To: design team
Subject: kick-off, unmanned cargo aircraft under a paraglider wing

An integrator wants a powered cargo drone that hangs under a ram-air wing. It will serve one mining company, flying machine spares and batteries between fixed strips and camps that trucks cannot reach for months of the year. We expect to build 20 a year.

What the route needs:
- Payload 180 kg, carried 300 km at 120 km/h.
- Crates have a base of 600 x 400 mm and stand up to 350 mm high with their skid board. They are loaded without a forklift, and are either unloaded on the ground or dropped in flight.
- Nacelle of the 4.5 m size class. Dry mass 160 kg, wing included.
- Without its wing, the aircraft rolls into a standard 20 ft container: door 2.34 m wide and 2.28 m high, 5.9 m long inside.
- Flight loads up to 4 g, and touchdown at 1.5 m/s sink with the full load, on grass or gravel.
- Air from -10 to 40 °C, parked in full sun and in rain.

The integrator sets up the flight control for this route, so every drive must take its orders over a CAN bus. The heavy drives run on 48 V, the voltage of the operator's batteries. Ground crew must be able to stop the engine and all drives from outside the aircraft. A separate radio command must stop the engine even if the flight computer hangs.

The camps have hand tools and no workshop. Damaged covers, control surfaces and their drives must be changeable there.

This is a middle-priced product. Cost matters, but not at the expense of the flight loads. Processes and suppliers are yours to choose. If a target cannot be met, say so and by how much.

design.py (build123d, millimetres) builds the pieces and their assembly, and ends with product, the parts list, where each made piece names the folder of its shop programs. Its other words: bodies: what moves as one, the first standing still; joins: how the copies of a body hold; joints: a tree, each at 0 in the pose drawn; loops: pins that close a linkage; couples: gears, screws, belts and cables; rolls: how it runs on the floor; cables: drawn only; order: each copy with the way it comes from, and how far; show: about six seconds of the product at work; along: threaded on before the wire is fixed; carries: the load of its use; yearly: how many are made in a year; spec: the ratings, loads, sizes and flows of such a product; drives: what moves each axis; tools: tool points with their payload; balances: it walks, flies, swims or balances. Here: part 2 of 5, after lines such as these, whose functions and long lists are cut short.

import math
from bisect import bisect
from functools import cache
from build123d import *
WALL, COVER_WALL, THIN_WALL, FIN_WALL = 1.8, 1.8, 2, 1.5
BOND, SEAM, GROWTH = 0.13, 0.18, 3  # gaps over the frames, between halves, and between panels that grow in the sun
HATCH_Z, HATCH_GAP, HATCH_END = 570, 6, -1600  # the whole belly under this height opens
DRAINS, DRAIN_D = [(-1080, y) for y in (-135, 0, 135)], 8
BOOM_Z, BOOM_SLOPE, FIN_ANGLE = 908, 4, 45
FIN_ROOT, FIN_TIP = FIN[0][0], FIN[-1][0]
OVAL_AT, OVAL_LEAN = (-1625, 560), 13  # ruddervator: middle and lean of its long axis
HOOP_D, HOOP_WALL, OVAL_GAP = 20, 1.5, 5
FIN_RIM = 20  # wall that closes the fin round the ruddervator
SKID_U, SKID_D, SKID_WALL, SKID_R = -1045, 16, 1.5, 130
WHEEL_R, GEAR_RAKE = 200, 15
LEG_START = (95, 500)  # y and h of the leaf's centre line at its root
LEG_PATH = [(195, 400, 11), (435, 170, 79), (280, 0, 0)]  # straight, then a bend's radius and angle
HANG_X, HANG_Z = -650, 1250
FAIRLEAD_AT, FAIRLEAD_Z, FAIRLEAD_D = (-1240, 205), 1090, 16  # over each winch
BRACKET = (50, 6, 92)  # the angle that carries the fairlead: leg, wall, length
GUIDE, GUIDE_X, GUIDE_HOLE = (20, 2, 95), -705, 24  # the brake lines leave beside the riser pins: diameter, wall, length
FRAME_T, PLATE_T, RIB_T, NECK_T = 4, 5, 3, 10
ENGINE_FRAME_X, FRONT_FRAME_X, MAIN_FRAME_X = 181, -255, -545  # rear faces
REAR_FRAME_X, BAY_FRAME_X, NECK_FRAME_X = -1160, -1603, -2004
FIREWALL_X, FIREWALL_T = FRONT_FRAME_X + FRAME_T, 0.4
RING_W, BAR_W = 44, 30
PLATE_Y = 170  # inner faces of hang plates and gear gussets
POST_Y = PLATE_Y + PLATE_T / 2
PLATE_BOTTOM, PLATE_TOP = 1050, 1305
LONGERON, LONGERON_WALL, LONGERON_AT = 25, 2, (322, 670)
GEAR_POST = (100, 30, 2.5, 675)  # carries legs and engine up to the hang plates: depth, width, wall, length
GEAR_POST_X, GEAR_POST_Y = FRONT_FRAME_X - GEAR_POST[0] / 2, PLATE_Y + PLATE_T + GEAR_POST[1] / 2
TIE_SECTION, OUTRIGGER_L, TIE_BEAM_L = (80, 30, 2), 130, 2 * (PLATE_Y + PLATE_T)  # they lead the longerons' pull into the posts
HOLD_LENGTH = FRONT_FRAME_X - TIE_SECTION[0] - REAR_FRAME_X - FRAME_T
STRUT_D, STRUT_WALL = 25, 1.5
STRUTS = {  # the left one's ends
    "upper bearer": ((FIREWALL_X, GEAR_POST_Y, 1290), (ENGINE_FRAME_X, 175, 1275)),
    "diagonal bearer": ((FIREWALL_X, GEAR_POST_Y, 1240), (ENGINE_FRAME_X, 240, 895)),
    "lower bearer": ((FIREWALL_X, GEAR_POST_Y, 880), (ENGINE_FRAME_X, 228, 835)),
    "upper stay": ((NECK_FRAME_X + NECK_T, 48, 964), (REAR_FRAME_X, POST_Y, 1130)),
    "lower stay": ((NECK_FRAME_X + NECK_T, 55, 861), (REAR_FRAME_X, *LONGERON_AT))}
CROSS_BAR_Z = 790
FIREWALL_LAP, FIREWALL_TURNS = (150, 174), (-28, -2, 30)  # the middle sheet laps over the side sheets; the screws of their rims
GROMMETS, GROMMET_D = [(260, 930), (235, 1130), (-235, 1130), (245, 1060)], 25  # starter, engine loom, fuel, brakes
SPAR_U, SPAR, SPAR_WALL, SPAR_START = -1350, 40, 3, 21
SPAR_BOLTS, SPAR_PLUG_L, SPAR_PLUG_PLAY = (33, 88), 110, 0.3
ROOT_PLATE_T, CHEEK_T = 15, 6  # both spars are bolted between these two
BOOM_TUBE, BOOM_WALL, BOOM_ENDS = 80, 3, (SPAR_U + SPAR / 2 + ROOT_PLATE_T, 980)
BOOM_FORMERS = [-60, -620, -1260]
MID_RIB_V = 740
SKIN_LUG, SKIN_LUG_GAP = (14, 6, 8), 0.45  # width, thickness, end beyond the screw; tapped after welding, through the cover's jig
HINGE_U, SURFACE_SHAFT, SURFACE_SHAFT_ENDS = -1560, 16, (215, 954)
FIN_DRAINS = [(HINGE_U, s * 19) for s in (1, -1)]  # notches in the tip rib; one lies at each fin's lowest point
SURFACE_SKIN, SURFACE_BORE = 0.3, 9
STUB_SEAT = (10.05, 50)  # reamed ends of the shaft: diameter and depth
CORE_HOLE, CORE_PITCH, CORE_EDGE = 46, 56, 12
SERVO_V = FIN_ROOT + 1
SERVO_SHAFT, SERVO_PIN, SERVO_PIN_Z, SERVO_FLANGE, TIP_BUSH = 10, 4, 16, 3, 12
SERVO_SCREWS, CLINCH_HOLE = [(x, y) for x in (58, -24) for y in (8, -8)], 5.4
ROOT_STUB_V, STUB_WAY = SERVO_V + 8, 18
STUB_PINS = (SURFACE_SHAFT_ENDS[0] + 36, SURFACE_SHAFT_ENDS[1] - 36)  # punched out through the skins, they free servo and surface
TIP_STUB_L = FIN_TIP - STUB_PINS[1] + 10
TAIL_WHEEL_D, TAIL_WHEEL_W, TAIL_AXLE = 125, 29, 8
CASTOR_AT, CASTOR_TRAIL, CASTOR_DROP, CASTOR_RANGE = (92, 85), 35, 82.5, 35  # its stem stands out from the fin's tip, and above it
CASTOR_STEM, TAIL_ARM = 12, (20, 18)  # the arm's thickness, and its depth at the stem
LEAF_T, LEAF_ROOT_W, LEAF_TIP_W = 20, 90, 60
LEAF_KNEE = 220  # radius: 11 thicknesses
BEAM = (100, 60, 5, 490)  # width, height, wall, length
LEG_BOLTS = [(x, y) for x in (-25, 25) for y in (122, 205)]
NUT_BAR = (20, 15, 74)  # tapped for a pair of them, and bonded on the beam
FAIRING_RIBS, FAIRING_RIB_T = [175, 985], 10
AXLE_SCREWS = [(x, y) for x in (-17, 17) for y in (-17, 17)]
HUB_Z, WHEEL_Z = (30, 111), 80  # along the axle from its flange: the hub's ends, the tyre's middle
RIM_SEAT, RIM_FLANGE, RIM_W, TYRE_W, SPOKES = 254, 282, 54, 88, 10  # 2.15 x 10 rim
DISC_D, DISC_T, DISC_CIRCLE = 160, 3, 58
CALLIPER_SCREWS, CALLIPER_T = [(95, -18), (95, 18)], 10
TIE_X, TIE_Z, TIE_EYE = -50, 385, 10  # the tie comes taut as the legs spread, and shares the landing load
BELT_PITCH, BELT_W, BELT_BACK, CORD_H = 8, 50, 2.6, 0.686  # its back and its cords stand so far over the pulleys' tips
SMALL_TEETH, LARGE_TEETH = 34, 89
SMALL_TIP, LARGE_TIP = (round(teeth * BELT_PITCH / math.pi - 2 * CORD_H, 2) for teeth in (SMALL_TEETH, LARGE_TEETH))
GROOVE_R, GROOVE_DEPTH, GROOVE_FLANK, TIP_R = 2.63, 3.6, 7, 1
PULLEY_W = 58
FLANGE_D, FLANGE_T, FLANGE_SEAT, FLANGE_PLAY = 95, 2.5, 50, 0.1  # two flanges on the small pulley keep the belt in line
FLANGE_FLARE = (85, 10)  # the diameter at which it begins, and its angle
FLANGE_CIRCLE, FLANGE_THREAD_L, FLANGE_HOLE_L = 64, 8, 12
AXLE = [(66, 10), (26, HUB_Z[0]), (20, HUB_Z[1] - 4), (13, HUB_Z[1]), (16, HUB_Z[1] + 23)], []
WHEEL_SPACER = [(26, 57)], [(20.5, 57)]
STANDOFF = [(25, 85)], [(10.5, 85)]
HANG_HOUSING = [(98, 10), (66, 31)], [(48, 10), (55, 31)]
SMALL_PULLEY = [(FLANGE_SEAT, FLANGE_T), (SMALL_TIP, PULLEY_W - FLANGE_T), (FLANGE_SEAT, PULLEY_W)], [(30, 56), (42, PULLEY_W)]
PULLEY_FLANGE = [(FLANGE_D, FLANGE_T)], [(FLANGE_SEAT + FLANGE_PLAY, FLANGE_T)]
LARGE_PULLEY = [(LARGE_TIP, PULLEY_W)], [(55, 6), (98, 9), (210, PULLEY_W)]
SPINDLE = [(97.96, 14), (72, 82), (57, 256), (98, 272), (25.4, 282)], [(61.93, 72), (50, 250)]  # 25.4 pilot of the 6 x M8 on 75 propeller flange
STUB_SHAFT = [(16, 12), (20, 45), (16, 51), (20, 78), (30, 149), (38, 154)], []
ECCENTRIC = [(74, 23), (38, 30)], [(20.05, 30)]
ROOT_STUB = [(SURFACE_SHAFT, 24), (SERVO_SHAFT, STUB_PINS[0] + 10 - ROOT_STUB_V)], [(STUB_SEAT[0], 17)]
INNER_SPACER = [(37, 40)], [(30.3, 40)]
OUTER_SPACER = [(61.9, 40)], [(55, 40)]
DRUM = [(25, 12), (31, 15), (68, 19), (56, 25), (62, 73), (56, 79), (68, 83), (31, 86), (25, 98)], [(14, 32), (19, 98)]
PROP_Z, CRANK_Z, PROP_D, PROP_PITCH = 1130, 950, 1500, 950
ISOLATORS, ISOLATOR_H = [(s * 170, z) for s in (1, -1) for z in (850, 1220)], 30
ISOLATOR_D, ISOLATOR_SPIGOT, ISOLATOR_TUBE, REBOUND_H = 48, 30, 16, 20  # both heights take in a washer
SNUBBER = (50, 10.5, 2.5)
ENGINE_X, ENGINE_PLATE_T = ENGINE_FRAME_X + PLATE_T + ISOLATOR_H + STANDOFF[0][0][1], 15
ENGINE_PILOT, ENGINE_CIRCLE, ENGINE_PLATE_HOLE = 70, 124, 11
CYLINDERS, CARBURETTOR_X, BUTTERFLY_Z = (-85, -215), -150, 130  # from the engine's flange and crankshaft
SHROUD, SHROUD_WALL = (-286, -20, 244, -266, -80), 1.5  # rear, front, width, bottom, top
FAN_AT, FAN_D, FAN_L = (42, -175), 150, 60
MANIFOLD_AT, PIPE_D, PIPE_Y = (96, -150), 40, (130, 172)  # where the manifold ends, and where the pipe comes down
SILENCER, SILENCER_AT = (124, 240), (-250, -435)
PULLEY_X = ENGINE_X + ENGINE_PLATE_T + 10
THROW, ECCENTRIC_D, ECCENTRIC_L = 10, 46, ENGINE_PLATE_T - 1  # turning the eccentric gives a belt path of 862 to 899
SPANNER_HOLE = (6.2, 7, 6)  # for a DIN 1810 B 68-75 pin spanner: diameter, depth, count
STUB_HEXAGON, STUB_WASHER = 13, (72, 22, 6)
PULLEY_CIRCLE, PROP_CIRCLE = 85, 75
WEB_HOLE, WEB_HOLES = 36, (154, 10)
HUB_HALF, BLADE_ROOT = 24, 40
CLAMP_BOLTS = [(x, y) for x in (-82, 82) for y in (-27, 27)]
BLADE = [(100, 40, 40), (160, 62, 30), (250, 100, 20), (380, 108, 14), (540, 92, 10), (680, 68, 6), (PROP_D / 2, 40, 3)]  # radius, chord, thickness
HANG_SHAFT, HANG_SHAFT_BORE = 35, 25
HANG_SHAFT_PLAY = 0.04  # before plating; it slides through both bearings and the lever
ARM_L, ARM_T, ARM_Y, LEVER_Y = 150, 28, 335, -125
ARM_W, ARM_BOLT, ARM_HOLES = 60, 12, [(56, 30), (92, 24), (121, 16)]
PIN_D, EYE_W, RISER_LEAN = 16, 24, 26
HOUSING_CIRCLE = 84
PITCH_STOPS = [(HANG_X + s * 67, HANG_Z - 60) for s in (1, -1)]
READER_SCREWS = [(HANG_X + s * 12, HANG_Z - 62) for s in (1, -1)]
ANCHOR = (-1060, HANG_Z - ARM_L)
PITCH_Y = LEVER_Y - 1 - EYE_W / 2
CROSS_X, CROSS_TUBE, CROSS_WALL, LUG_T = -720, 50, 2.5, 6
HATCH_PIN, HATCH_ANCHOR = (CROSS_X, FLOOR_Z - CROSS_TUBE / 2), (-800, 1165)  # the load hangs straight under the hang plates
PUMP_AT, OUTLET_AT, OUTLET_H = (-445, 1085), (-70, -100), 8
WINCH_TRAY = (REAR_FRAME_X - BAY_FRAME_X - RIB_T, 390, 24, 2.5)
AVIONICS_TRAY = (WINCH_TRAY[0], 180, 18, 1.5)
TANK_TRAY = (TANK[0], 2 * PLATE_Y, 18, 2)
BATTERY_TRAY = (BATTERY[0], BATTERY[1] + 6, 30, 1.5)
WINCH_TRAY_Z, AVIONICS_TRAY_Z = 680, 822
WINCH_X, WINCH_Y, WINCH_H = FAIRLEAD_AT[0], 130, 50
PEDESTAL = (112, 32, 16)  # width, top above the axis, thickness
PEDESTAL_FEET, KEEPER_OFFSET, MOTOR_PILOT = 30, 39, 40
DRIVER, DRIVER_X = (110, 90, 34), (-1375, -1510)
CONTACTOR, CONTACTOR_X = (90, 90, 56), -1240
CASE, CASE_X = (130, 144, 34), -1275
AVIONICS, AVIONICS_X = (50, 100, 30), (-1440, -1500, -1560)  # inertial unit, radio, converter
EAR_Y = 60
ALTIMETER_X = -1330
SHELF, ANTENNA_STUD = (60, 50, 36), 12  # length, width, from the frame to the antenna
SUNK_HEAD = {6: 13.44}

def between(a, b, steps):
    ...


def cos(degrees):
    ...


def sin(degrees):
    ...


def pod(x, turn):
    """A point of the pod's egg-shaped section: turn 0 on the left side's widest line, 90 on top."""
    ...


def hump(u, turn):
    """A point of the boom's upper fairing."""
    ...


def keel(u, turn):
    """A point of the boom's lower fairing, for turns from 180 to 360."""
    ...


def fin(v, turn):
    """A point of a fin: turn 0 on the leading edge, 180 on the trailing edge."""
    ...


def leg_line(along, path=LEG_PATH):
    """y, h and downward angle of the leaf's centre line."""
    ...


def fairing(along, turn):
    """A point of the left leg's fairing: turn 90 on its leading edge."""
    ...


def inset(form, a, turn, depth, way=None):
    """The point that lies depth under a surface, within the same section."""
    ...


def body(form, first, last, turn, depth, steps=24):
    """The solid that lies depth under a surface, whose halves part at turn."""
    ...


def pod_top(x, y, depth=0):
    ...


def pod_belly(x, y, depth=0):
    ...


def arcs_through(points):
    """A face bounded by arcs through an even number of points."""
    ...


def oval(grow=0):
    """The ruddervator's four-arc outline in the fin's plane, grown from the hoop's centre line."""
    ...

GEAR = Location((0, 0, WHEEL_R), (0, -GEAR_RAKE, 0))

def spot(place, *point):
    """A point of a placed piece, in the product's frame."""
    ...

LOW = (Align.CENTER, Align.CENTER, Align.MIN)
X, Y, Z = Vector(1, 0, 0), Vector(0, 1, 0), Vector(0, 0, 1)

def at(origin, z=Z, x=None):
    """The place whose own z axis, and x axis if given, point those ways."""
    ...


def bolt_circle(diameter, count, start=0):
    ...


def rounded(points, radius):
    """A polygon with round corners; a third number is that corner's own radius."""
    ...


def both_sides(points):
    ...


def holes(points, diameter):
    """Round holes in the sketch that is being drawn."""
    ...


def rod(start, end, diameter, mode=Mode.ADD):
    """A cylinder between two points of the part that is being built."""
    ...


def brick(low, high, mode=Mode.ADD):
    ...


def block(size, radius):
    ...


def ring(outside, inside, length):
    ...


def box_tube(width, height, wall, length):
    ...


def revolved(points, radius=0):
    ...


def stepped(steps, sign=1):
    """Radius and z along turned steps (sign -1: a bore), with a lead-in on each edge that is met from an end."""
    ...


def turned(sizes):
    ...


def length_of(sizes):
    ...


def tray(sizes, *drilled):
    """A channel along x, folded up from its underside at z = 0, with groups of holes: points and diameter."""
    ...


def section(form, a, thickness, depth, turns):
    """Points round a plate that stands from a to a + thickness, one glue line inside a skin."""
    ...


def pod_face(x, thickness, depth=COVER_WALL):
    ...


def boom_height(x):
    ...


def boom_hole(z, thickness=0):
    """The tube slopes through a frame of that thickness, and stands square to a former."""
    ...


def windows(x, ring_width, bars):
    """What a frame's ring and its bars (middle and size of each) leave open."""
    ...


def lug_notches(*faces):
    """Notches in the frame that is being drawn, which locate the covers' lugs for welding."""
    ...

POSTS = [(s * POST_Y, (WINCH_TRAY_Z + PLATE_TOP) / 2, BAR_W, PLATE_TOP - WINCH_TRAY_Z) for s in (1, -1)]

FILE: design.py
def make_engine_frame():
    with BuildPart() as part:
        with BuildSketch():
            add(pod_face(ENGINE_FRAME_X, PLATE_T, WALL + BOND + THIN_WALL))
            add(rounded(both_sides([(60, 610), (135, 680), (135, 925), (288, 935), (296, 1160), (135, 1180), (135, 1300), (50, 1335)]), 25), mode=Mode.SUBTRACT)
            holes(ISOLATORS, ISOLATOR_SPIGOT + 0.5)
            holes(both_sides([(195, 765), (248, 1215)]), 56)
            holes(both_sides([(175, 695)]), 44)
        extrude(amount=PLATE_T)
    return part.part


def firewall_screws():
    """The left ones: in the lap of the two sheets, and round the side sheet's rim."""
    y, edge = sum(FIREWALL_LAP) / 2, 32
    return ([(y, z) for z in (pod_belly(FIREWALL_X, y, edge), CROSS_BAR_Z, pod_top(FIREWALL_X, y, edge))],
            [tuple(inset(pod, FIREWALL_X, turn, edge))[1:] for turn in FIREWALL_TURNS])


def make_front_frame():
    with BuildPart() as part:
        with BuildSketch():
            add(pod_face(FRONT_FRAME_X, FRAME_T, WALL))
            add(windows(FRONT_FRAME_X, RING_W, [*both_sides([(GEAR_POST_Y, BOOM_Z, BAR_W + 8, 1200)]), (0, CROSS_BAR_Z, 1000, BAR_W)]), mode=Mode.SUBTRACT)
            holes(both_sides(sum(firewall_screws(), [])), 4)
            lug_notches(FRONT_FRAME_X)
        extrude(amount=FRAME_T)
    return part.part


GUSSET_FOOT = (610, 840)


# The firewall's three sheets go in after welding. Their laps, rims and slots are filled with fire sealant, left undrawn

def make_firewall():
    with BuildPart() as part:
        with BuildSketch():
            add(pod_face(FIREWALL_X, 0, WALL + 1))
            Rectangle(2 * FIREWALL_LAP[1], 3000, mode=Mode.INTERSECT)
            holes(both_sides(firewall_screws()[0]), 4.5)
        extrude(amount=FIREWALL_T)
    return part.part


def make_firewall_side(hand):
    """It slides in from the side, with a slot for each bearer and for the gusset."""
    with BuildPart() as part:
        with BuildSketch():
            add(pod_face(FIREWALL_X, 0, WALL + 1))
            split(bisect_by=Plane((hand * FIREWALL_LAP[0], 0, 0), z_dir=(hand, 0, 0)))
            with Locations([(hand * FIREWALL_LAP[0], ends[0][2]) for name, ends in STRUTS.items() if "bearer" in name]):
                SlotCenterToCenter(2 * (GEAR_POST_Y - FIREWALL_LAP[0]), 40, mode=Mode.SUBTRACT)
            with Locations((hand * FIREWALL_LAP[0], sum(GUSSET_FOOT) / 2)):
                RectangleRounded(2 * (PLATE_Y + 2 * PLATE_T + 6 - FIREWALL_LAP[0]), GUSSET_FOOT[1] - GUSSET_FOOT[0] + 12, 4, mode=Mode.SUBTRACT)
            holes(both_sides(sum(firewall_screws(), [])), 4.5)
            holes(GROMMETS, GROMMET_D)
        extrude(amount=FIREWALL_T)
    return part.part


def make_main_frame():
    inner, foot = PLATE_Y + PLATE_T, LONGERON_AT[1] + LONGERON / 2
    with BuildPart() as part:
        with BuildSketch():
            add(pod_face(MAIN_FRAME_X, FRAME_T))
            add(rounded([(inner, 1400), (inner, 1220), (290, 1200, 100), (385, 1020, 300), (402, 830, 300), (365, 720, 40),
                         (308, 705), (308, foot), (500, foot), (500, 1400)], 0), mode=Mode.INTERSECT)
            lug_notches(MAIN_FRAME_X)
        extrude(amount=FRAME_T)
    return part.part


def make_rear_frame():
    boom = boom_height(REAR_FRAME_X + FRAME_T / 2)
    bars = [(0, WINCH_TRAY_Z - 10, 1000, 40), (0, AVIONICS_TRAY_Z - 8, 2 * POST_Y, BAR_W), (0, boom, 2 * POST_Y, 60), (0, boom, 140, 140),
            *both_sides([(2 * POST_Y, FAIRLEAD_Z - BRACKET[0] / 2, 2 * POST_Y, BRACKET[0])])]  # a web from post to ring under each fairlead bracket's foot
    with BuildPart() as part:
        with BuildSketch():
            add(pod_face(REAR_FRAME_X, FRAME_T))
            add(windows(REAR_FRAME_X, RING_W, POSTS + bars), mode=Mode.SUBTRACT)
            split(bisect_by=Plane.XZ.offset(-HATCH_Z), keep=Keep.BOTTOM)  # the load passes under its cross bar
            boom_hole(boom, FRAME_T)
            lug_notches(REAR_FRAME_X, REAR_FRAME_X + FRAME_T)
        extrude(amount=FRAME_T)
    return part.part


def make_bay_frame():
    x = BAY_FRAME_X + RIB_T / 2
    rear, front = map(Vector, STRUTS["upper stay"])
    stay = rear + (front - rear) * ((x - rear.X) / (front.X - rear.X))
    bars = [(0, WINCH_TRAY_Z - 10, 600, 40), (0, AVIONICS_TRAY_Z + 8, 600, 60), (0, boom_height(x) + 40, 140, 300), (0, stay.Z + 30, 600, 120)]
    with BuildPart() as part:
        with BuildSketch():
            add(pod_face(BAY_FRAME_X, RIB_T))
            add(windows(BAY_FRAME_X, BAR_W, bars), mode=Mode.SUBTRACT)
            boom_hole(boom_height(x), RIB_T)
            holes(both_sides([(stay.Y, stay.Z)]), STRUT_D + 3.5)
            holes([(0, 1085)], 100)
            holes(both_sides([(130, AVIONICS_TRAY_Z + 8), (185, AVIONICS_TRAY_Z + 8)]), 36)
            lug_notches(BAY_FRAME_X)
        extrude(amount=RIB_T)
    return part.part


def make_neck_frame():
    with BuildPart() as part:
        with BuildSketch():
            add(pod_face(NECK_FRAME_X, NECK_T))
            boom_hole(boom_height(NECK_FRAME_X + NECK_T / 2), NECK_T)
            holes([(0, 827), *both_sides([(84, 900)])], 32)
            lug_notches(NECK_FRAME_X)
        extrude(amount=NECK_T)
    return part.part


def make_hang_plate():
    rear, front = REAR_FRAME_X + FRAME_T, FRONT_FRAME_X
    with BuildPart() as part:
        with BuildSketch():
            add(rounded([(rear, PLATE_BOTTOM), (front, PLATE_BOTTOM), (front, PLATE_TOP), (HANG_X - 50, PLATE_TOP, 150), (rear, 1190)], 0))
            holes([(-935, 1148), (-450, 1190)], 130)
            holes([(-1105, 1155), (-1040, 1165), (-835, 1092), (-755, 1092), (-770, 1240), (-570, 1105)], 50)
            holes([(GEAR_POST_X, 1125), (GEAR_POST_X, 1230)], 64)
            with Locations(HATCH_ANCHOR):
                Rectangle(CROSS_TUBE + 0.3, CROSS_TUBE + 0.3, mode=Mode.SUBTRACT)
            holes([(HANG_X, HANG_Z)], HANG_HOUSING[0][1][0] + 0.3)
            holes([(HANG_X + x, HANG_Z + z) for x, z in bolt_circle(HOUSING_CIRCLE, 4, 45)], 6.6)
            holes([(HANG_X, 1120)], 80)
            holes([ANCHOR], PIN_D + 0.3)
            holes(PITCH_STOPS, 11)
            holes([*READER_SCREWS, *[(PUMP_AT[0] + s * EAR_Y, PUMP_AT[1]) for s in (1, -1)]], 5)
        extrude(amount=PLATE_T)
    return part.part


def make_gear_gusset():
    half, under = BEAM[0] / 2 + 0.1, LEG_START[1] + LEAF_T / 2
    over = under + BEAM[1] + 0.1
    jaw = [spot(GEAR, x, 0, h) for x, h in ((-half, under - 25), (-half, over), (half, over), (half, under + 4), (half + 22, under + 4), (half + 22, over + 25))]
    with BuildPart() as part:
        with BuildSketch():
            add(rounded([(FIREWALL_X, GUSSET_FOOT[0]), *[(p.X, p.Z) for p in jaw], (FIREWALL_X, GUSSET_FOOT[1])], 0))
        extrude(amount=PLATE_T)
    return part.part


def make_gear_beam():
    with BuildPart() as part:
        add(box_tube(*BEAM))
        for x, y in LEG_BOLTS:
            for z in (BEAM[3] / 2 - y, BEAM[3] / 2 + y):
                rod((x, -BEAM[1], z), (x, BEAM[1], z), 10.5, Mode.SUBTRACT)
    return part.part


def make_nut_bar():
    """It lies along z, its threads along y."""
    height = NUT_BAR[1]
    with BuildPart() as part:
        Box(*NUT_BAR)
        for z in {x for x, _ in LEG_BOLTS}:
            rod((0, -height, z), (0, height, z), 10, Mode.SUBTRACT)
    return part.part


def make_gear_post():
    return box_tube(*GEAR_POST)


def make_outrigger():
    return box_tube(*TIE_SECTION, OUTRIGGER_L)


def make_tie_beam():
    return box_tube(*TIE_SECTION, TIE_BEAM_L)


def make_longeron():
    return box_tube(LONGERON, LONGERON, LONGERON_WALL, HOLD_LENGTH)


def strut_cut(name):
    """A strut's length, and the mitre that lays both its ends flat on the frames."""
    way = Vector(STRUTS[name][1]) - Vector(STRUTS[name][0])
    return way.length, way.get_angle(X)


def strut_places(name):
    ends = [[Vector(x, s * y, z) for x, y, z in STRUTS[name]] for s in (1, -1)]
    return [at(a, b - a, (b - a).cross((b - a).cross(X))) for a, b in ends]


def make_strut(name):
    length, mitre = strut_cut(name)
    with BuildPart() as part:
        with Locations((0, 0, -STRUT_D)):
            add(ring(STRUT_D, STRUT_D - 2 * STRUT_WALL, length + 2 * STRUT_D))
        for z, keep in ((0, Keep.TOP), (length, Keep.BOTTOM)):
            split(bisect_by=Plane((0, 0, z), z_dir=(-sin(mitre), 0, cos(mitre))), keep=keep)
    return part.part


def make_boom_tube():
    return box_tube(BOOM_TUBE, BOOM_TUBE, BOOM_WALL, BOOM_ENDS[1] - BOOM_ENDS[0])


def make_boom_former(number):
    u = BOOM_FORMERS[number]
    points = section(keel, u, RIB_T, FIN_WALL, between(180, 360, 32)) + section(hump, u, RIB_T, FIN_WALL, between(0, 180, 24)[1:-1])
    with BuildPart() as part:
        with BuildSketch():
            add(arcs_through([(p.Y, p.Z) for p in points]))
            boom_hole(0)
            lug_notches(u)
            if number:
                holes(both_sides([(82, 12)]), 28)
            if number == 1:
                holes([(0, 115)], 84)
        extrude(amount=RIB_T)
    return part.part


ROOT_BOLTS = both_sides([(v * cos(FIN_ANGLE), -v * sin(FIN_ANGLE)) for v in SPAR_BOLTS])
ROOT_CABLE_Z = 12


def root_plate(thickness, bolt_hole):
    with BuildPart() as part:
        with BuildSketch():
            add(rounded(both_sides([(0, 68), (68, 0), (88, -56), (56, -88)]), 8))
            holes(ROOT_BOLTS, bolt_hole)
            holes([(0, ROOT_CABLE_Z), (0, -62)], 26)
        extrude(amount=thickness)
    return part.part


def make_root_plate():
    return root_plate(ROOT_PLATE_T, 10)


def make_root_cheek():
    return root_plate(CHEEK_T, 10.5)


def make_skin_lug(reach):
    width, thickness, end = SKIN_LUG
    with BuildPart() as part:
        Box(thickness, width, reach + end, align=LOW)
        rod((-thickness, 0, reach), (thickness, 0, reach), 5, Mode.SUBTRACT)
    return part.part


BRACKET_Y = POST_Y - BRACKET[1] / 2
BRACKET_HOLE = (FAIRLEAD_AT[1] - BRACKET_Y, REAR_FRAME_X - FAIRLEAD_AT[0])  # from its heel, and from its foot


def make_fairlead_bracket():
    """Its upright leg stands in line with the hang plate. Both legs are drilled, so that it fits either side."""
    (leg, wall, length), (out, along) = BRACKET, BRACKET_HOLE
    with BuildPart() as part:
        with BuildSketch():
            Polygon((0, 0), (leg, 0), (leg, wall), (wall, wall), (wall, leg), (0, leg), align=None)
        extrude(amount=length)
        rod((out, 0, along), (out, wall, along), FAIRLEAD_D, Mode.SUBTRACT)
        rod((0, out, along), (wall, out, along), FAIRLEAD_D, Mode.SUBTRACT)
    return part.part


def make_line_guide():
    diameter, wall, length = GUIDE
    return ring(diameter, diameter - 2 * wall, length)


def make_antenna_shelf():
    """The antenna stands at its origin, and the frame toward +x."""
    length, width, reach = SHELF
    with BuildPart() as part:
        with BuildSketch():
            add(rounded([(reach, -width / 2), (reach, width / 2), (reach - length, width / 2, 20), (reach - length, -width / 2, 20)], 0))
            holes([(0, 0)], ANTENNA_STUD + 0.5)
        extrude(amount=RIB_T)
    return part.part


def make_tray_beam():
    return box_tube(LONGERON, LONGERON, LONGERON_WALL, WINCH_TRAY[0])


def ear_holes(xs):
    middle = REAR_FRAME_X - WINCH_TRAY[0] / 2
    return [(x - middle, s * EAR_Y) for x in xs for s in (1, -1)]


PEDESTAL_X = DRUM[0][-1][1] / 2 - DRUM[0][0][1]  # from the drum's middle to each pedestal
FOOT_SCREWS = [(WINCH_X + end * (PEDESTAL_X + PEDESTAL[2] / 2), side * WINCH_Y + s * PEDESTAL_FEET)
               for side in (1, -1) for end in (1, -1) for s in (1, -1)]


def make_winch_tray():
    middle = REAR_FRAME_X - WINCH_TRAY[0] / 2
    return tray(WINCH_TRAY, ([(x - middle, y) for x, y in FOOT_SCREWS], 6.6), (ear_holes([*DRIVER_X, CONTACTOR_X, ALTIMETER_X]), 4.5),
                ([(x, s * 91) for x in range(-185, 30, 52) for s in (1, -1)], 38))


def make_avionics_tray():
    return tray(AVIONICS_TRAY, (ear_holes([CASE_X, *AVIONICS_X]), 4.5))


def make_tank_tray():
    return tray(TANK_TRAY, ([(x, y) for x in (-70, 70) for y in (-100, 0, 100)], 60), ([(0, y) for y in (-50, 50)], 60))


def make_battery_tray():
    return tray(BATTERY_TRAY)


# ---------------------------------------------------------------- fins

def make_spar_plug():
    """Fills the spar's root, so that the bolts clamp solid metal."""
    half, end = (SPAR - SPAR_PLUG_PLAY) / 2 - SPAR_WALL, SPAR_START + SPAR_PLUG_L
    with BuildPart() as part:
        with BuildSketch():
            add(rounded([(SPAR_START, -half), (end, -half, 3), (end, half, 3), (SPAR_START, half)], 0))
            holes([(v, 0) for v in SPAR_BOLTS], 10.2)
        extrude(amount=half, both=True)
    return part.part


def make_fin_spar():
    with BuildPart() as part:
        add(box_tube(SPAR, SPAR, SPAR_WALL, FIN_TIP - PLATE_T - SPAR_START))
        for v in SPAR_BOLTS:
            rod((-SPAR, 0, v - SPAR_START), (SPAR, 0, v - SPAR_START), 10.2, Mode.SUBTRACT)
    return part.part


def fin_face(v, thickness):
    quarter = [0, 1.5, 3, 4.5, 6, 8, 10, 12, 14, 17, 20, 24, 28, 34, 40, 48, 56, 64, 72, 81]
    half = [*quarter, 90, *[180 - t for t in quarter[:0:-1]]]
    points = [section(fin, v, thickness, FIN_WALL + 0.3 * cos(t) ** 20, [t])[0] for t in half + [180 + t for t in half]]  # more room in both edges
    return arcs_through([(p.X, p.Z) for p in points])


def make_root_rib():
    with BuildPart() as part:
        with BuildSketch():
            add(fin_face(SERVO_V, RIB_T))
            with Locations((SPAR_U, 0)):
                Rectangle(SPAR + 0.3, SPAR + 0.3, mode=Mode.SUBTRACT)
            with Locations([(SPAR_U + 140 + 200 * k, 0) for k in range(4)]):
                SlotOverall(170, 30, mode=Mode.SUBTRACT)
            holes([(HINGE_U, 0)], STUB_WAY)
            holes([(SPAR_U - 60, 0), (SPAR_U - 105, 0)], 30)
            holes([(HINGE_U + x, y) for x, y in SERVO_SCREWS], CLINCH_HOLE)
        extrude(amount=RIB_T)
    return part.part


def make_mid_rib():
    with BuildPart() as part:
        with BuildSketch():
            add(fin_face(MID_RIB_V, RIB_T))
            split(bisect_by=Plane.YZ.offset(SPAR_U + SPAR / 2))
            holes([(SPAR_U + 110 + 45 * k, 0) for k in range(4)], 30)
        extrude(amount=RIB_T)
    return part.part


def make_tip_rib():
    with BuildPart() as part:
        with BuildSketch():
            add(fin_face(FIN_TIP - PLATE_T, PLATE_T))
            holes([(HINGE_U, 0)], TIP_BUSH)
            holes(FIN_DRAINS, DRAIN_D)
        extrude(amount=PLATE_T)
    return part.part


def make_fin_rim():
    """Poured between the skins against a former, it joins their cut edges all round."""
    with BuildPart() as part:
        with BuildSketch():
            add(oval(HOOP_D / 2 + OVAL_GAP + FIN_RIM))
            add(oval(HOOP_D / 2 + OVAL_GAP), mode=Mode.SUBTRACT)
        extrude(amount=50, both=True)
        add(body(fin, FIN_ROOT, FIN_TIP, 0, FIN_WALL, 45), mode=Mode.INTERSECT)
        rod((HINGE_U, FIN_ROOT, 0), (HINGE_U, FIN_TIP, 0), SERVO_SHAFT + 2, Mode.SUBTRACT)
    return part.part


SKID_START, SKID_V, SKID_END = MID_RIB_V + RIB_T, FIN_TIP + SKID_D / 2, SPAR_U + 20


def swept_tube(path, diameter, wall):
    with BuildPart() as part:
        with BuildSketch(Plane(path @ 0, z_dir=path % 0)):
            Circle(diameter / 2)
            Circle(diameter / 2 - wall, mode=Mode.SUBTRACT)
        sweep(path=path)
    return part.part


def bent_line(points, radius):
    with BuildLine() as line:
        FilletPolyline(*points, radius=radius)
    return line.wire()


def make_tail_skid():
    return swept_tube(bent_line([(SKID_U, SKID_START), (SKID_U, SKID_V), (SKID_END, SKID_V)], SKID_R), SKID_D, SKID_WALL)


def make_tail_arm():
    """Drawn outward and up from the fin's tip; its foot lies on the tip rib, over the spar's end."""
    (out, up), (thickness, depth) = CASTOR_AT, TAIL_ARM
    with BuildPart() as part:
        with BuildSketch():
            add(rounded([(-14, -14), (36, -14, 20), (60, up, 6), (out + 15, up), (out + 15, up + depth), (44, up + depth, 20), (23, 14, 6), (14, 14)], 0))
        extrude(amount=thickness)
        rod((out, up, thickness / 2), (out, up + depth, thickness / 2), CASTOR_STEM + 0.2, Mode.SUBTRACT)
    return part.part


CASTOR_PEG = (16, 5)  # it ends the swivel: radius of its way, diameter


def make_castor_stem():
    """Its flange bears on z = 0."""
    with BuildPart() as part:
        rod((0, 0, -14), (0, 0, 36), CASTOR_STEM)
        rod((0, 0, 0), (0, 0, -4), 40)
        rod((0, 0, -9), (0, 0, -14), 22)  # swivel bearing
        rod((CASTOR_PEG[0], 0, 0), (CASTOR_PEG[0], 0, -8), CASTOR_PEG[1])
    return part.part


def make_castor_fork():
    half, axle = TAIL_WHEEL_W / 2, (-CASTOR_TRAIL, -CASTOR_DROP)
    with BuildPart() as part:
        with BuildSketch(Plane.XZ):
            add(rounded([(16, -4.1), (-26, -4.1), (axle[0] - 13, axle[1] - 11, 9), (axle[0] + 8, axle[1] - 11, 9)], 0))
        extrude(amount=half + 6.5, both=True)
        brick((-60, -half - 1.5, -100), (30, half + 1.5, -17), Mode.SUBTRACT)
        rod((0, 0, -4.1), (0, 0, -17), 44)
        rod((axle[0], -half - 10, axle[1]), (axle[0], half + 10, axle[1]), TAIL_AXLE)
        for s in (1, -1):
            rod((axle[0], s * (half + 0.1), axle[1]), (axle[0], s * (half + 10), axle[1]), 13)
        rod((0, 0, 0), (0, 0, -14), CASTOR_STEM + 0.1, Mode.SUBTRACT)
        rod((0, 0, -8.9), (0, 0, -14.1), 22.1, Mode.SUBTRACT)
        with BuildSketch():
            SlotArc(Edge.make_circle(CASTOR_PEG[0], start_angle=-CASTOR_RANGE, end_angle=CASTOR_RANGE), CASTOR_PEG[1] + 0.1)
        extrude(amount=8.5, dir=(0, 0, -1), mode=Mode.SUBTRACT)
    return part.part


def make_tail_wheel():
    r, w, bore = TAIL_WHEEL_D / 2, TAIL_WHEEL_W, TAIL_AXLE / 2 + 0.05  # its two 608 bearings are left undrawn
    return revolved([(bore, 0), (14, 0), (18, 8), (42, 8), (46, 1), (r, 1, 10), (r, w - 1, 10), (46, w - 1), (42, w - 8), (18, w - 8), (14, w), (bore, w)])


def make_ruddervator_hoop():
    with BuildPart() as part:
        add(swept_tube(oval().outer_wire(), HOOP_D, HOOP_WALL))
        rod((HINGE_U, FIN_ROOT, 0), (HINGE_U, FIN_TIP, 0), SURFACE_SHAFT + 0.2, Mode.SUBTRACT)
    return part.part


def pin_hole(z):
    rod((0, -10, z), (0, 10, z), SERVO_PIN, Mode.SUBTRACT)


def make_ruddervator_shaft():
    start, end = SURFACE_SHAFT_ENDS
    with BuildPart() as part:
        add(ring(SURFACE_SHAFT, SURFACE_BORE, end - start))
        for z, into in ((0, 1), (end - start, -1)):
            rod((0, 0, z), (0, 0, z + into * STUB_SEAT[1]), STUB_SEAT[0], Mode.SUBTRACT)
        for v in STUB_PINS:
            pin_hole(v - start)
    return part.part


def make_root_stub():
    """Pinned to the servo on the bench, it goes in with it through the root rib."""
    with BuildPart() as part:
        add(turned(ROOT_STUB))
        for v in (SERVO_V + SERVO_PIN_Z, STUB_PINS[0]):
            pin_hole(v - ROOT_STUB_V)
        with Locations((0, 0, length_of(ROOT_STUB) - 4)):
            Cone(0, 2.3, 4, align=LOW, mode=Mode.SUBTRACT)  # centre hole
    return part.part


PULLER_THREAD = (5, 10)


def make_tip_stub():
    with BuildPart() as part:
        rod((0, 0, 0), (0, 0, TIP_STUB_L), SERVO_SHAFT)
        pin_hole(FIN_TIP - STUB_PINS[1])
        rod((0, 0, 0), (0, 0, PULLER_THREAD[1] + 3), PULLER_THREAD[0], Mode.SUBTRACT)
    return part.part

def make_ruddervator_core(side):
    """Fills the hoop ahead of the shaft (side 1) or behind it; the skins are bonded to its faces."""
    edge, inside = HINGE_U + side * SURFACE_SHAFT / 2, oval(-HOOP_D / 2 - CORE_EDGE - CORE_HOLE / 2)
    grid = [(edge + side * (CORE_EDGE + CORE_HOLE / 2 + i * CORE_PITCH * sin(60)), OVAL_AT[1] + (k + i % 2 / 2) * CORE_PITCH)
            for i in range(6) for k in range(-7, 7)]
    with BuildPart() as part:
        with BuildSketch():
            add(oval(-HOOP_D / 2))
            split(bisect_by=Plane((edge, 0, 0), z_dir=(side, 0, 0)))
            holes([point for point in grid if inside.is_inside(point)], CORE_HOLE)
        extrude(amount=SURFACE_SHAFT, dir=(0, 0, 1))
    return part.part


def make_ruddervator_skin():
    with BuildPart() as part:
        with BuildSketch():
            add(oval(-math.sqrt(HOOP_D ** 2 - SURFACE_SHAFT ** 2) / 2 - 0.1))
            holes([(HINGE_U, v) for v in STUB_PINS], SERVO_PIN + 1)
        extrude(amount=SURFACE_SKIN)
    return part.part


SERVO_SOCKET = (36, 0, -68)


def make_servo():
    with BuildPart() as part:
        with Locations((17, 0, -58)):
            add(block((70, 30, 58), 3))
        with BuildSketch():
            with Locations((17, 0)):
                RectangleRounded(94, 30, 3)
            holes(SERVO_SCREWS, 4.5)
        extrude(amount=-SERVO_FLANGE)
        rod((0, 0, 0), (0, 0, -15), SERVO_SHAFT + 0.06, Mode.SUBTRACT)
        rod(SERVO_SOCKET, Vector(SERVO_SOCKET) + Z * 12, 12)
    return part.part


def make_servo_shaft():
    with BuildPart() as part:
        rod((0, 0, -15), (0, 0, SERVO_PIN_Z + 6), SERVO_SHAFT - 0.02)
        pin_hole(SERVO_PIN_Z)
    return part.part


def make_tip_bush():
    bore, seat = SERVO_SHAFT / 2 + 0.03, TIP_BUSH / 2 + 0.03
    return revolved([(bore, -1), (9, -1), (9, 0), (seat, 0), (seat, PLATE_T), (bore, PLATE_T)])


# ---------------------------------------------------------------- landing gear

def leg_marks(path=LEG_PATH):
    """Where each straight and each bend of the leaf begins, and where it ends."""
    marks = [0]
    for straight, radius, bend in path:
        marks += [marks[-1] + straight, marks[-1] + straight + radius * math.radians(bend)]
    return marks[:-1]


def leaf_point(along, out, path=LEG_PATH):
    y, h, angle = leg_line(along, path)
    return y + out * sin(angle), h + out * cos(angle)


LEAF_Y = leg_line(leg_marks()[-1])[0]


def leg_station(along, path=LEG_PATH):
    """The place on the leaf's centre line whose z runs along it."""
    y, h, angle = leg_line(along, path)
    return at((0, y, h), (0, cos(angle), -sin(angle)), X)


def leaf_path():
    """Inside the fairing the leaf takes the knee in a wider bend."""
    root, (upper, radius, bend), (lower, *end) = LEG_PATH
    sooner = (LEAF_KNEE - radius) * sin(bend / 2) / cos(bend / 2)
    return [root, (upper - sooner, LEAF_KNEE, bend), (lower - sooner, *end)]


def make_leg_leaf():
    path = leaf_path()
    marks = leg_marks(path)
    with BuildPart() as part:
        for k, (a, b) in enumerate(zip(marks, marks[1:])):
            widths = [LEAF_ROOT_W if mark <= marks[2] else LEAF_TIP_W for mark in (a, b)]
            if k % 2:
                with BuildSketch(leg_station(a, path)):
                    Rectangle(widths[0], LEAF_T)
                _, radius, bend = path[k // 2]
                revolve(axis=Axis((0, *leaf_point(a, -radius, path)), -X), revolution_arc=bend)
            else:
                with BuildSketch(leg_station(a, path) * Rot(90, 0, 0)):
                    add(rounded(both_sides([(widths[0] / 2, 0), (widths[1] / 2, b - a)]), 0))
                extrude(amount=LEAF_T / 2, both=True)
        for x, y in LEG_BOLTS:
            rod((x, y, LEG_START[1] - LEAF_T), (x, y, LEG_START[1] + LEAF_T), 10.5, Mode.SUBTRACT)
        for x, h in AXLE_SCREWS:
            rod((x, LEAF_Y - LEAF_T, h), (x, LEAF_Y + LEAF_T, h), 8.5, Mode.SUBTRACT)
        rod((0, LEAF_Y - LEAF_T, 0), (0, LEAF_Y + LEAF_T, 0), TIE_EYE, Mode.SUBTRACT)
    return part.part


def make_tie_eye():
    with BuildPart() as part:
        rod((0, 0, -17), (0, 0, 0), TIE_EYE)
        rod((0, 0, 0), (0, 0, 8), 25)
        with Locations(at((0, -5, 23), Y)):
            add(ring(45, 25, 10))
    return part.part


def make_belly_eye():
    with BuildPart() as part:
        add(block((50, 12, 2), 4))
        with Locations(at((0, -2, 10.5), Y)):
            add(ring(20, 12, 4))
    return part.part


BRAKE_LEAD_X = [60, 42]  # where the calliper's lead passes each rib of the fairing


def make_fairing_rib(number):
    along = FAIRING_RIBS[number]
    plane = Plane(leg_station(along + FAIRING_RIB_T / 2))
    with BuildPart() as part:
        with BuildSketch():
            add(arcs_through([tuple(plane.to_local_coords(inset(fairing, along + FAIRING_RIB_T / 2, t, FIN_WALL)))[:2] for t in range(0, 360, 10)]))
            Rectangle((LEAF_ROOT_W, LEAF_TIP_W)[number], LEAF_T, mode=Mode.SUBTRACT)
            holes(both_sides([(BRAKE_LEAD_X[number], 0)]), 10)
        extrude(amount=FAIRING_RIB_T)
    return part.part


def make_axle():
    with BuildPart() as part:
        add(turned(AXLE))
        with Locations(*AXLE_SCREWS):
            Hole(8 / 2)
    return part.part


def make_wheel_spacer():
    return turned(WHEEL_SPACER)


def make_calliper_plate():
    with BuildPart() as part:
        with BuildSketch():
            add(rounded([(-32, -32), (108, -30), (108, 30), (-32, 32)], 10))
            holes(AXLE_SCREWS + CALLIPER_SCREWS, 8.5)
        extrude(amount=CALLIPER_T)
    return part.part


def make_brake_disc():
    with BuildPart() as part:
        with BuildSketch():
            Circle(DISC_D / 2)
            holes([(0, 0)], 42)
            holes(bolt_circle(DISC_CIRCLE, 4), 6.4)
            holes(bolt_circle(92, 8, 22.5), 22)
        extrude(amount=DISC_T)
    return part.part


def make_calliper():
    with BuildPart() as part:
        with Locations((82, 0, 0)):
            add(block((48, 58, 46), 10))
        rod((0, 0, HUB_Z[0] - DISC_T - 0.4), (0, 0, HUB_Z[0] + 0.4), DISC_D + 4, Mode.SUBTRACT)
        for x, y in CALLIPER_SCREWS:
            rod((x, y, 0), (x, y, 16), 8, Mode.SUBTRACT)
    return part.part


def make_rim():
    (inner, outer), seat, flange = HUB_Z, RIM_SEAT / 2, RIM_FLANGE / 2
    half = [(36, 9), (113, 6), (seat - 4, RIM_W / 2 + 4), (flange, RIM_W / 2 + 4), (flange, RIM_W / 2), (seat, RIM_W / 2), (seat, 14), (seat - 9, 7)]
    with BuildPart() as part:
        add(revolved([(21, inner), (36, inner), *[(r, WHEEL_Z - z) for r, z in half], *[(r, WHEEL_Z + z) for r, z in half[::-1]],
                      (30, outer), (21, outer), (21, outer - 12), (18, outer - 12), (18, inner + 12), (21, inner + 12)]))
        with BuildSketch(), PolarLocations(0, SPOKES):
            add(rounded([(44, -5, 3), (108, -25), (108, 25), (44, 5, 3)], 8))
        extrude(amount=outer, mode=Mode.SUBTRACT)
        for x, y in bolt_circle(DISC_CIRCLE, 4):
            rod((x, y, inner), (x, y, inner + 16), 6, Mode.SUBTRACT)
        rod((117, 0, WHEEL_Z + 10), (96, 0, WHEEL_Z + 28), 7)  # valve
    return part.part


def make_tyre():
    seat, flange = RIM_SEAT / 2, RIM_FLANGE / 2

    def casing(wall):
        half = [(seat, RIM_W / 2 - wall), (flange + 1, RIM_W / 2 - wall), (flange + 8 + wall, TYRE_W / 2 - wall, 9), (WHEEL_R - wall, TYRE_W / 2 - wall, 38 - wall)]
        return [(p[0], WHEEL_Z + s * p[1], *p[2:]) for s in (-1, 1) for p in half[::-s]]

    return revolved(casing(0) + casing(7)[::-1])


# ---------------------------------------------------------------- engine, reduction and propeller

def make_engine():
    """Fan-cooled two-stroke twin, cylinders down; the origin is on the crankshaft at its flange."""
    with BuildPart() as part:
        rod((0, 0, 0), (-300, 0, 0), 156)
        rod((-300, 0, 0), (-390, 0, 0), 200)  # generator, ignition and starter ring
        rod((0, 0, 0), (8, 0, 0), ENGINE_PILOT - 0.04)
        rod((-330, -112, 35), (-180, -112, 35), 70)  # starter with its relay
        for x in CYLINDERS:
            rod((x, 0, -60), (x, 0, -262), 92)
            for z in range(-258, -85, 14):
                with Locations((x, 0, z)):
                    add(block((122, 134, 3), 28))
            brick((x - 28, 0, -178), (x + 28, 72, -122))  # exhaust port
        brick((CARBURETTOR_X - 45, -36, 50), (CARBURETTOR_X + 45, 36, 88))  # reed valves
        rod((10, 0, 0), (-60, 0, 0), 36.1, Mode.SUBTRACT)
        for y, z in bolt_circle(ENGINE_CIRCLE, 4, 45):
            rod((0, y, z), (-24, y, z), 10, Mode.SUBTRACT)
    return part.part


def make_shroud():
    """The fan draws air in behind the chin, down the right side, across both cylinders' fins, and blows it aft to the belly's outlet."""
    # The fan's rotor and its belt from the crankshaft are left undrawn
    (rear, front, width, bottom, top), (y, z), wall = SHROUD, FAN_AT, SHROUD_WALL
    with BuildPart() as part:
        for less, mode in ((0, Mode.ADD), (wall, Mode.SUBTRACT)):
            with BuildSketch(Plane.YZ.offset(rear + less)), Locations((0, (bottom + top) / 2)):
                RectangleRounded(width - 2 * less, top - bottom - 2 * less, 30 - less)
            extrude(amount=front - rear - 2 * less, mode=mode)
        with BuildSketch(Plane.YZ.offset(front)), Locations((2 - width / 4, (bottom + top) / 2)):
            RectangleRounded(width / 2 - 4, top - bottom - 8, 26)  # inlet
        extrude(amount=-wall, mode=Mode.SUBTRACT)
        for x in CYLINDERS:
            rod((x, 0, top), (x, 0, top - wall), 92, Mode.SUBTRACT)
            rod((x, 0, bottom), (x, 0, bottom + wall), 28, Mode.SUBTRACT)
        rod((SILENCER_AT[0], 0, MANIFOLD_AT[1]), (SILENCER_AT[0], width, MANIFOLD_AT[1]), PIPE_D + 4, Mode.SUBTRACT)
        rod((rear, y, z), (rear - FAN_L, y, z), FAN_D + 4)
        rod((rear + wall, y, z), (rear - FAN_L, y, z), FAN_D, Mode.SUBTRACT)
        with BuildSketch(Plane.YZ.offset(rear - FAN_L)), Locations((y, z)):
            Circle(30)
            with PolarLocations(FAN_D / 4, 12):
                Rectangle(FAN_D / 2 + 2, 2)  # guide vanes
        extrude(amount=25)
    return part.part


def make_plug_cap():
    return turned(([(22, 14), (16, 30), (26, 56)], []))


CRANK_SEAT = SMALL_PULLEY[1][0][1]
CRANK_END = PULLEY_X - ENGINE_X + CRANK_SEAT - 2


def make_crankshaft():
    shoulder, end = PULLEY_X - ENGINE_X, CRANK_END
    with BuildPart() as part:
        rod((-60, 0, 0), (shoulder, 0, 0), 36)
        rod((0, 0, 0), (end, 0, 0), 29.98)
        brick((shoulder + 5, 10, -3.98), (end - 4, 18, 3.98))  # key, DIN 6885 8 x 7
        rod((end, 0, 0), (end - 30, 0, 0), 10, Mode.SUBTRACT)
    return part.part


THROTTLE_Y, PAD_T = -47, 6


def make_carburettor():
    x, z = CARBURETTOR_X, BUTTERFLY_Z
    with BuildPart() as part:
        rod((x, 0, 88), (x, 0, 190), 52)
        brick((x - 72, -24, 140), (x - 20, 24, 185))  # float chamber
        brick((x - 30, THROTTLE_Y, z - 24), (x + 64, THROTTLE_Y + PAD_T, z + 16))  # servo pad
        brick((x - 15, THROTTLE_Y, z - 24), (x + 15, -15, z - 18))
        rod((x, 0, 88), (x, 0, 190), 38, Mode.SUBTRACT)
        rod((x, -50, z), (x, -15, z), SURFACE_SHAFT + 0.2, Mode.SUBTRACT)
        rod((x, 0, z), (x, 24, z), 8.1, Mode.SUBTRACT)
        for u, v in SERVO_SCREWS:
            rod((x + u, THROTTLE_Y, z + v), (x + u, THROTTLE_Y + PAD_T, z + v), 4, Mode.SUBTRACT)
    return part.part


def make_butterfly():
    """On the axis of the throttle servo."""
    with BuildPart() as part:
        rod((0, 0, 6), (0, 0, 27), SURFACE_SHAFT)
        rod((0, 0, 27), (0, 0, 24 - THROTTLE_Y), 8)
        rod((0, -0.5, -THROTTLE_Y), (0, 0.5, -THROTTLE_Y), 37)
        rod((0, 0, 0), (0, 0, SERVO_PIN_Z + 7), SERVO_SHAFT, Mode.SUBTRACT)
        pin_hole(SERVO_PIN_Z)
    return part.part


def make_air_filter():
    return revolved([(19, 0), (30, 0), (30, 14), (58, 18), (44, 100), (0, 100), (0, 94), (38, 94), (50, 24), (19, 22)])


def make_manifold():
    (y, z), outlet = MANIFOLD_AT, SILENCER_AT[0]
    with BuildPart() as part:
        for less, mode in ((0, Mode.ADD), (3, Mode.SUBTRACT)):
            rod((CYLINDERS[0] + 26 - less, y, z), (outlet - 26 + less, y, z), PIPE_D + 4 - less, mode)
            for x in CYLINDERS:
                rod((x, 72, z), (x, y, z), PIPE_D - less, mode)
            rod((outlet, y, z), (outlet, PIPE_Y[0], z), PIPE_D - less, mode)
    return part.part


def make_exhaust():
    """The lagged silencer hangs in the open under the belly, on its pipe and a stay, and blows down and aft."""
    (x, z), (diameter, length), port = SILENCER_AT, SILENCER, MANIFOLD_AT[1]
    pipe = swept_tube(bent_line([(PIPE_Y[0], port), (PIPE_Y[1], port), (PIPE_Y[1], z), (length / 2 - 20, z)], PIPE_D), PIPE_D, 1.5)
    tailpipe = swept_tube(bent_line([(x, z), (x - 150, z - 45), (x - 205, z - 95)], 55), 36, 1.5)
    with BuildPart() as part:
        rod((x, -length / 2, z), (x, length / 2, z), diameter)
        fillet(part.edges().filter_by(GeomType.CIRCLE), 20)
        brick((x - 15, -62, z), (x + 15, -58, SHROUD[3]))  # stay
        with Locations(at((x, 0, 0), X, Y)):
            add(pipe)
        with Locations(at((0, -70, 0), -Y, X)):
            add(tailpipe)
        rod((x, 12 - length / 2, z), (x, length / 2 - 12, z), diameter - 24, Mode.SUBTRACT)
        with Locations(at((x, PIPE_Y[0] - 6, port), Y)):
            add(revolved([(PIPE_D / 2, 0), (PIPE_D / 2 + 5, 0), (PIPE_D / 2 + 5, 7), (PIPE_D / 2 - 1, 7), (PIPE_D / 2 - 1, 6), (PIPE_D / 2, 6)]))  # band clamp
    return part.part


def make_isolator():
    """The front half of a captive mount, with the steel tube that its bolt clamps; the frame's front face is z = 0."""
    front, rear, bore = ISOLATOR_H - SNUBBER[2], SNUBBER[2] - REBOUND_H - PLATE_T, SNUBBER[1] / 2
    return revolved([(bore, rear), (ISOLATOR_TUBE / 2, rear), (ISOLATOR_TUBE / 2, -PLATE_T), (ISOLATOR_SPIGOT / 2, -PLATE_T),
                     (ISOLATOR_SPIGOT / 2, 0), (ISOLATOR_D / 2, 0), (ISOLATOR_D / 2, front, 4), (bore, front)])


def make_rebound_ring():
    """The mount's rear half, which the thrust presses against the frame."""
    return ring(ISOLATOR_D, ISOLATOR_TUBE, REBOUND_H - SNUBBER[2])


ENGINE_PLATE_BOLTS = ISOLATORS + [(y, CRANK_Z + z) for y, z in bolt_circle(ENGINE_CIRCLE, 4, 45)]


def make_engine_plate():
    """Solid between the two shafts, which it holds parallel against the belt's pull."""
    with BuildPart() as part:
        with BuildSketch():
            add(rounded(both_sides([(0, 895, 120), (182, 822), (200, 858), (85, 925, 40), (65, 1145, 40), (200, 1212), (182, 1248), (0, 1168, 120)]), 18))
            holes(ENGINE_PLATE_BOLTS, ENGINE_PLATE_HOLE)
            holes([(0, CRANK_Z)], ENGINE_PILOT)
            holes([(THROW, PROP_Z)], ECCENTRIC_D)
        extrude(amount=ENGINE_PLATE_T)
        rod((THROW, PROP_Z, ENGINE_PLATE_T / 2), (THROW, PROP_Z + 80, ENGINE_PLATE_T / 2), 6, Mode.SUBTRACT)  # the eccentric's lock screw
    return part.part


def make_standoff():
    return turned(STANDOFF)


def belt_groove(tip):
    """The corners, with their radii, of the groove that lies on the x axis of a pulley of that diameter."""
    apex = tip / 2 - GROOVE_DEPTH + GROOVE_R - GROOVE_R / sin(GROOVE_FLANK)
    half = (tip / 2 - apex) * sin(GROOVE_FLANK) / cos(GROOVE_FLANK)
    land = math.sqrt((tip / 2) ** 2 - (half + TIP_R / 2) ** 2)
    side = [(land, half, TIP_R), (land, half + TIP_R), (land + 1, half + TIP_R)]
    return [(apex, 0, GROOVE_R), *[(x, -y, *radius) for x, y, *radius in side], *side[::-1]]


def pulley(sizes, tip, teeth):
    with BuildPart() as part:
        add(turned(sizes))
        groove = rounded(belt_groove(tip), 0)
        with BuildSketch() as grooves, PolarLocations(0, teeth):
            add(groove)
        extrude(grooves.sketch, amount=PULLEY_W, mode=Mode.SUBTRACT)
    return part.part


CRANK_KEYWAY, DRUM_KEYWAY = (8, 18.3), (5, 9.3)  # DIN 6885: width, and depth from the axis


def keyway(sizes, length):
    brick((0, -sizes[0] / 2, 0), (sizes[1], sizes[0] / 2, length), Mode.SUBTRACT)


FLANGE_FACES = [at((0, 0, FLANGE_T), -Z, X), at((0, 0, PULLEY_W - FLANGE_T), Z, X)]  # of the small pulley: rear, front
FLANGE_SCREWS = bolt_circle(FLANGE_CIRCLE, 4, 45)


def make_small_pulley():
    with BuildPart() as part:
        add(pulley(SMALL_PULLEY, SMALL_TIP, SMALL_TEETH))
        keyway(CRANK_KEYWAY, CRANK_SEAT)
        for face in FLANGE_FACES:
            for x, y in FLANGE_SCREWS:
                rod(spot(face, x, y, 0), spot(face, x, y, -FLANGE_HOLE_L), 4, Mode.SUBTRACT)
    return part.part


def flange_rim():
    """Radius and z from the start of the flare to the back of the flange."""
    start, angle = FLANGE_FLARE
    return [(start / 2, 0), (FLANGE_D / 2, (FLANGE_D - start) / 2 * sin(angle) / cos(angle)), (FLANGE_D / 2, FLANGE_T)]


def make_pulley_flange():
    """Its face toward the belt lies on z = 0."""
    with BuildPart() as part:
        add(revolved(flange_rim() + stepped(PULLEY_FLANGE[1], -1)[::-1]))
        with Locations(*FLANGE_SCREWS):
            Hole(4.5 / 2)
    return part.part


def make_large_pulley():
    with BuildPart() as part:
        add(pulley(LARGE_PULLEY, LARGE_TIP, LARGE_TEETH))
        with Locations(*[at((x, y, 0), -Z) for x, y in bolt_circle(PULLEY_CIRCLE, 6)]):
            CounterSinkHole(6.6 / 2, SUNK_HEAD[6] / 2, counter_sink_angle=90)
        with Locations(*bolt_circle(*WEB_HOLES)):
            Hole(WEB_HOLE / 2)
    return part.part


def make_belt():
    """Round the small pulley at the origin and the large one above it."""
    # its back lies on the pulleys' tips; its 110 teeth are left undrawn
    small, large, centres = SMALL_TIP / 2, LARGE_TIP / 2, PROP_Z - CRANK_Z
    lean = math.degrees(math.asin((large - small) / centres))
    low, high = (small * cos(lean), -small * sin(lean)), (large * cos(lean), centres - large * sin(lean))
    with BuildPart() as part:
        with BuildLine():
            Line(low, high)
            ThreePointArc(high, (0, centres + large), (-high[0], high[1]))
            Line((-high[0], high[1]), (-low[0], low[1]))
            ThreePointArc((-low[0], low[1]), (0, -small), low)
        with BuildSketch(Plane.XZ.rotated((0, 0, -lean))), Locations((small + BELT_BACK / 2, PULLEY_W / 2)):
            Rectangle(BELT_BACK, BELT_W)
        sweep()
    return part.part


def make_spindle():
    with BuildPart() as part:
        add(turned(SPINDLE))
        for x, y in bolt_circle(PULLEY_CIRCLE, 6):
            rod((x, y, 0), (x, y, 20), 6, Mode.SUBTRACT)
        for x, y in bolt_circle(PROP_CIRCLE, 6, 30):
            rod((x, y, SPINDLE[0][2][1]), (x, y, length_of(SPINDLE)), 8, Mode.SUBTRACT)
    return part.part


def make_stub_shaft():
    """A spanner holds the hexagon on its end while the nut is tightened."""
    tip = STUB_SHAFT[0][0][1]
    with BuildPart() as part:
        add(turned(STUB_SHAFT))
        split(bisect_by=Plane.XY.offset(tip))
        with BuildSketch():
            RegularPolygon(STUB_HEXAGON / 2, 6, major_radius=False)
        extrude(amount=tip)
    return part.part


def spanner_holes():
    """Round the eccentric's collar, with z pointing in."""
    diameter, end = ECCENTRIC[0][0]
    return [at((x, y, (ECCENTRIC_L + end) / 2), (-x, -y, 0)) for x, y in bolt_circle(diameter, SPANNER_HOLE[2], 30)]


def make_eccentric():
    with BuildPart() as part:
        add(turned(ECCENTRIC))
        with Locations((THROW, 0, 0)):
            add(ring(120, ECCENTRIC_D - 0.04, ECCENTRIC_L), mode=Mode.SUBTRACT)
        with Locations(*spanner_holes()):
            Cylinder(SPANNER_HOLE[0] / 2, SPANNER_HOLE[1], align=LOW, mode=Mode.SUBTRACT)
    return part.part


def make_inner_spacer():
    return turned(INNER_SPACER)


def make_outer_spacer():
    return turned(OUTER_SPACER)


BLADE_COLLAR = (42, 50, 46)  # from and to along the blade, diameter


def make_hub_half():
    """Its parting face lies on z = 0, the blades along x."""
    with BuildPart() as part:
        with BuildSketch():
            Circle(54)
            RectangleRounded(190, 70, 10)
            holes(bolt_circle(PROP_CIRCLE, 6, 30), 8.2)
            holes(CLAMP_BOLTS, 6.4)
            holes([(0, 0)], SPINDLE[0][-1][0] + 0.05)
        extrude(amount=HUB_HALF)
        for s in (1, -1):
            rod((s * BLADE_COLLAR[0], 0, 0), (s * 100, 0, 0), BLADE_ROOT, Mode.SUBTRACT)
            rod((s * BLADE_COLLAR[0], 0, 0), (s * BLADE_COLLAR[1], 0, 0), BLADE_COLLAR[2], Mode.SUBTRACT)
    return part.part


def make_blade():
    """Along z, with x in the propeller's disc."""
    # its aerofoil sections are drawn as ellipses
    with BuildPart() as part:
        for radius, chord, thickness in BLADE:
            with BuildSketch(Plane.XY.offset(radius)):
                Ellipse(chord / 2 - 0.5, thickness / 2 - 0.6, rotation=math.degrees(math.atan(PROP_PITCH / (2 * math.pi * radius))))
        loft()
        rod((0, 0, BLADE_COLLAR[0]), (0, 0, BLADE[0][0]), BLADE_ROOT)
        rod((0, 0, BLADE_COLLAR[0]), (0, 0, BLADE_COLLAR[1]), BLADE_COLLAR[2])
    return part.part


# ---------------------------------------------------------------- hang yoke

HANG_HALF = ARM_Y + ARM_T
ARM_PINS = [HANG_HALF + y + ARM_T / 2 for y in (ARM_Y, -HANG_HALF, LEVER_Y)]  # along the shaft
SPHERICAL = (47, 25, 55, 20)  # GE35: ball, its width, outside, outer ring's width
SLEEVE_Y = PLATE_Y + (SPHERICAL[1] + SPHERICAL[3]) / 2
HANG_SLEEVE = (42, 3, ARM_Y - SLEEVE_Y - 0.2)  # diameter, wall, length
ANCHOR_SLEEVE = (20, 1.5)
ANCHOR_SLEEVES = {"short": PLATE_Y + PITCH_Y - EYE_W / 2 - 0.5, "long": PLATE_Y - PITCH_Y - EYE_W / 2 - 0.5}


def make_hang_shaft():
    with BuildPart() as part:
        add(ring(HANG_SHAFT - HANG_SHAFT_PLAY, HANG_SHAFT_BORE, 2 * HANG_HALF))
        for z in ARM_PINS:
            rod((-20, 0, z), (20, 0, z), ARM_BOLT, Mode.SUBTRACT)
    return part.part


def make_tube_plug():
    bore = HANG_SHAFT_BORE / 2
    return revolved([(0, 0), (bore - 2, 0), (bore - 2, -7), (bore + 0.03, -7), (bore + 0.03, 0), (HANG_SHAFT / 2, 0), (HANG_SHAFT / 2, 3, 2), (0, 3)])


def make_hang_arm():
    half = ARM_W / 2
    with BuildPart() as part:
        with BuildSketch():
            add(rounded([(-half, -half, 20), (18, -half, 60), (ARM_L + 18, -16), (ARM_L + 18, 16), (18, half, 60), (-half, half, 20)], 15))
            holes([(0, 0)], HANG_SHAFT)
            for x, diameter in [(ARM_L, PIN_D), *ARM_HOLES]:
                holes([(x, 0)], diameter)
        extrude(amount=ARM_T)
        rod((0, -40, ARM_T / 2), (0, 40, ARM_T / 2), ARM_BOLT, Mode.SUBTRACT)
    return part.part


def make_hang_housing():
    with BuildPart() as part:
        add(turned(HANG_HOUSING))
        with Locations(*bolt_circle(HOUSING_CIRCLE, 4, 45)):
            Hole(6 / 2)
    return part.part


def make_hang_sleeve():
    diameter, wall, length = HANG_SLEEVE
    return ring(diameter, diameter - 2 * wall, length)


def make_anchor_sleeve(name):
    return ring(ANCHOR_SLEEVE[0], ANCHOR_SLEEVE[0] - 2 * ANCHOR_SLEEVE[1], ANCHOR_SLEEVES[name])


def make_anchor_rod(length):
    with BuildPart() as part:
        Cylinder(PIN_D / 2, length, align=LOW)
        for end, way in ((0, 1), (length, -1)):
            rod((0, 0, end), (0, 0, end + way * 22), 8, Mode.SUBTRACT)
    return part.part


SHACKLE_W, SHACKLE_H = 55, 58
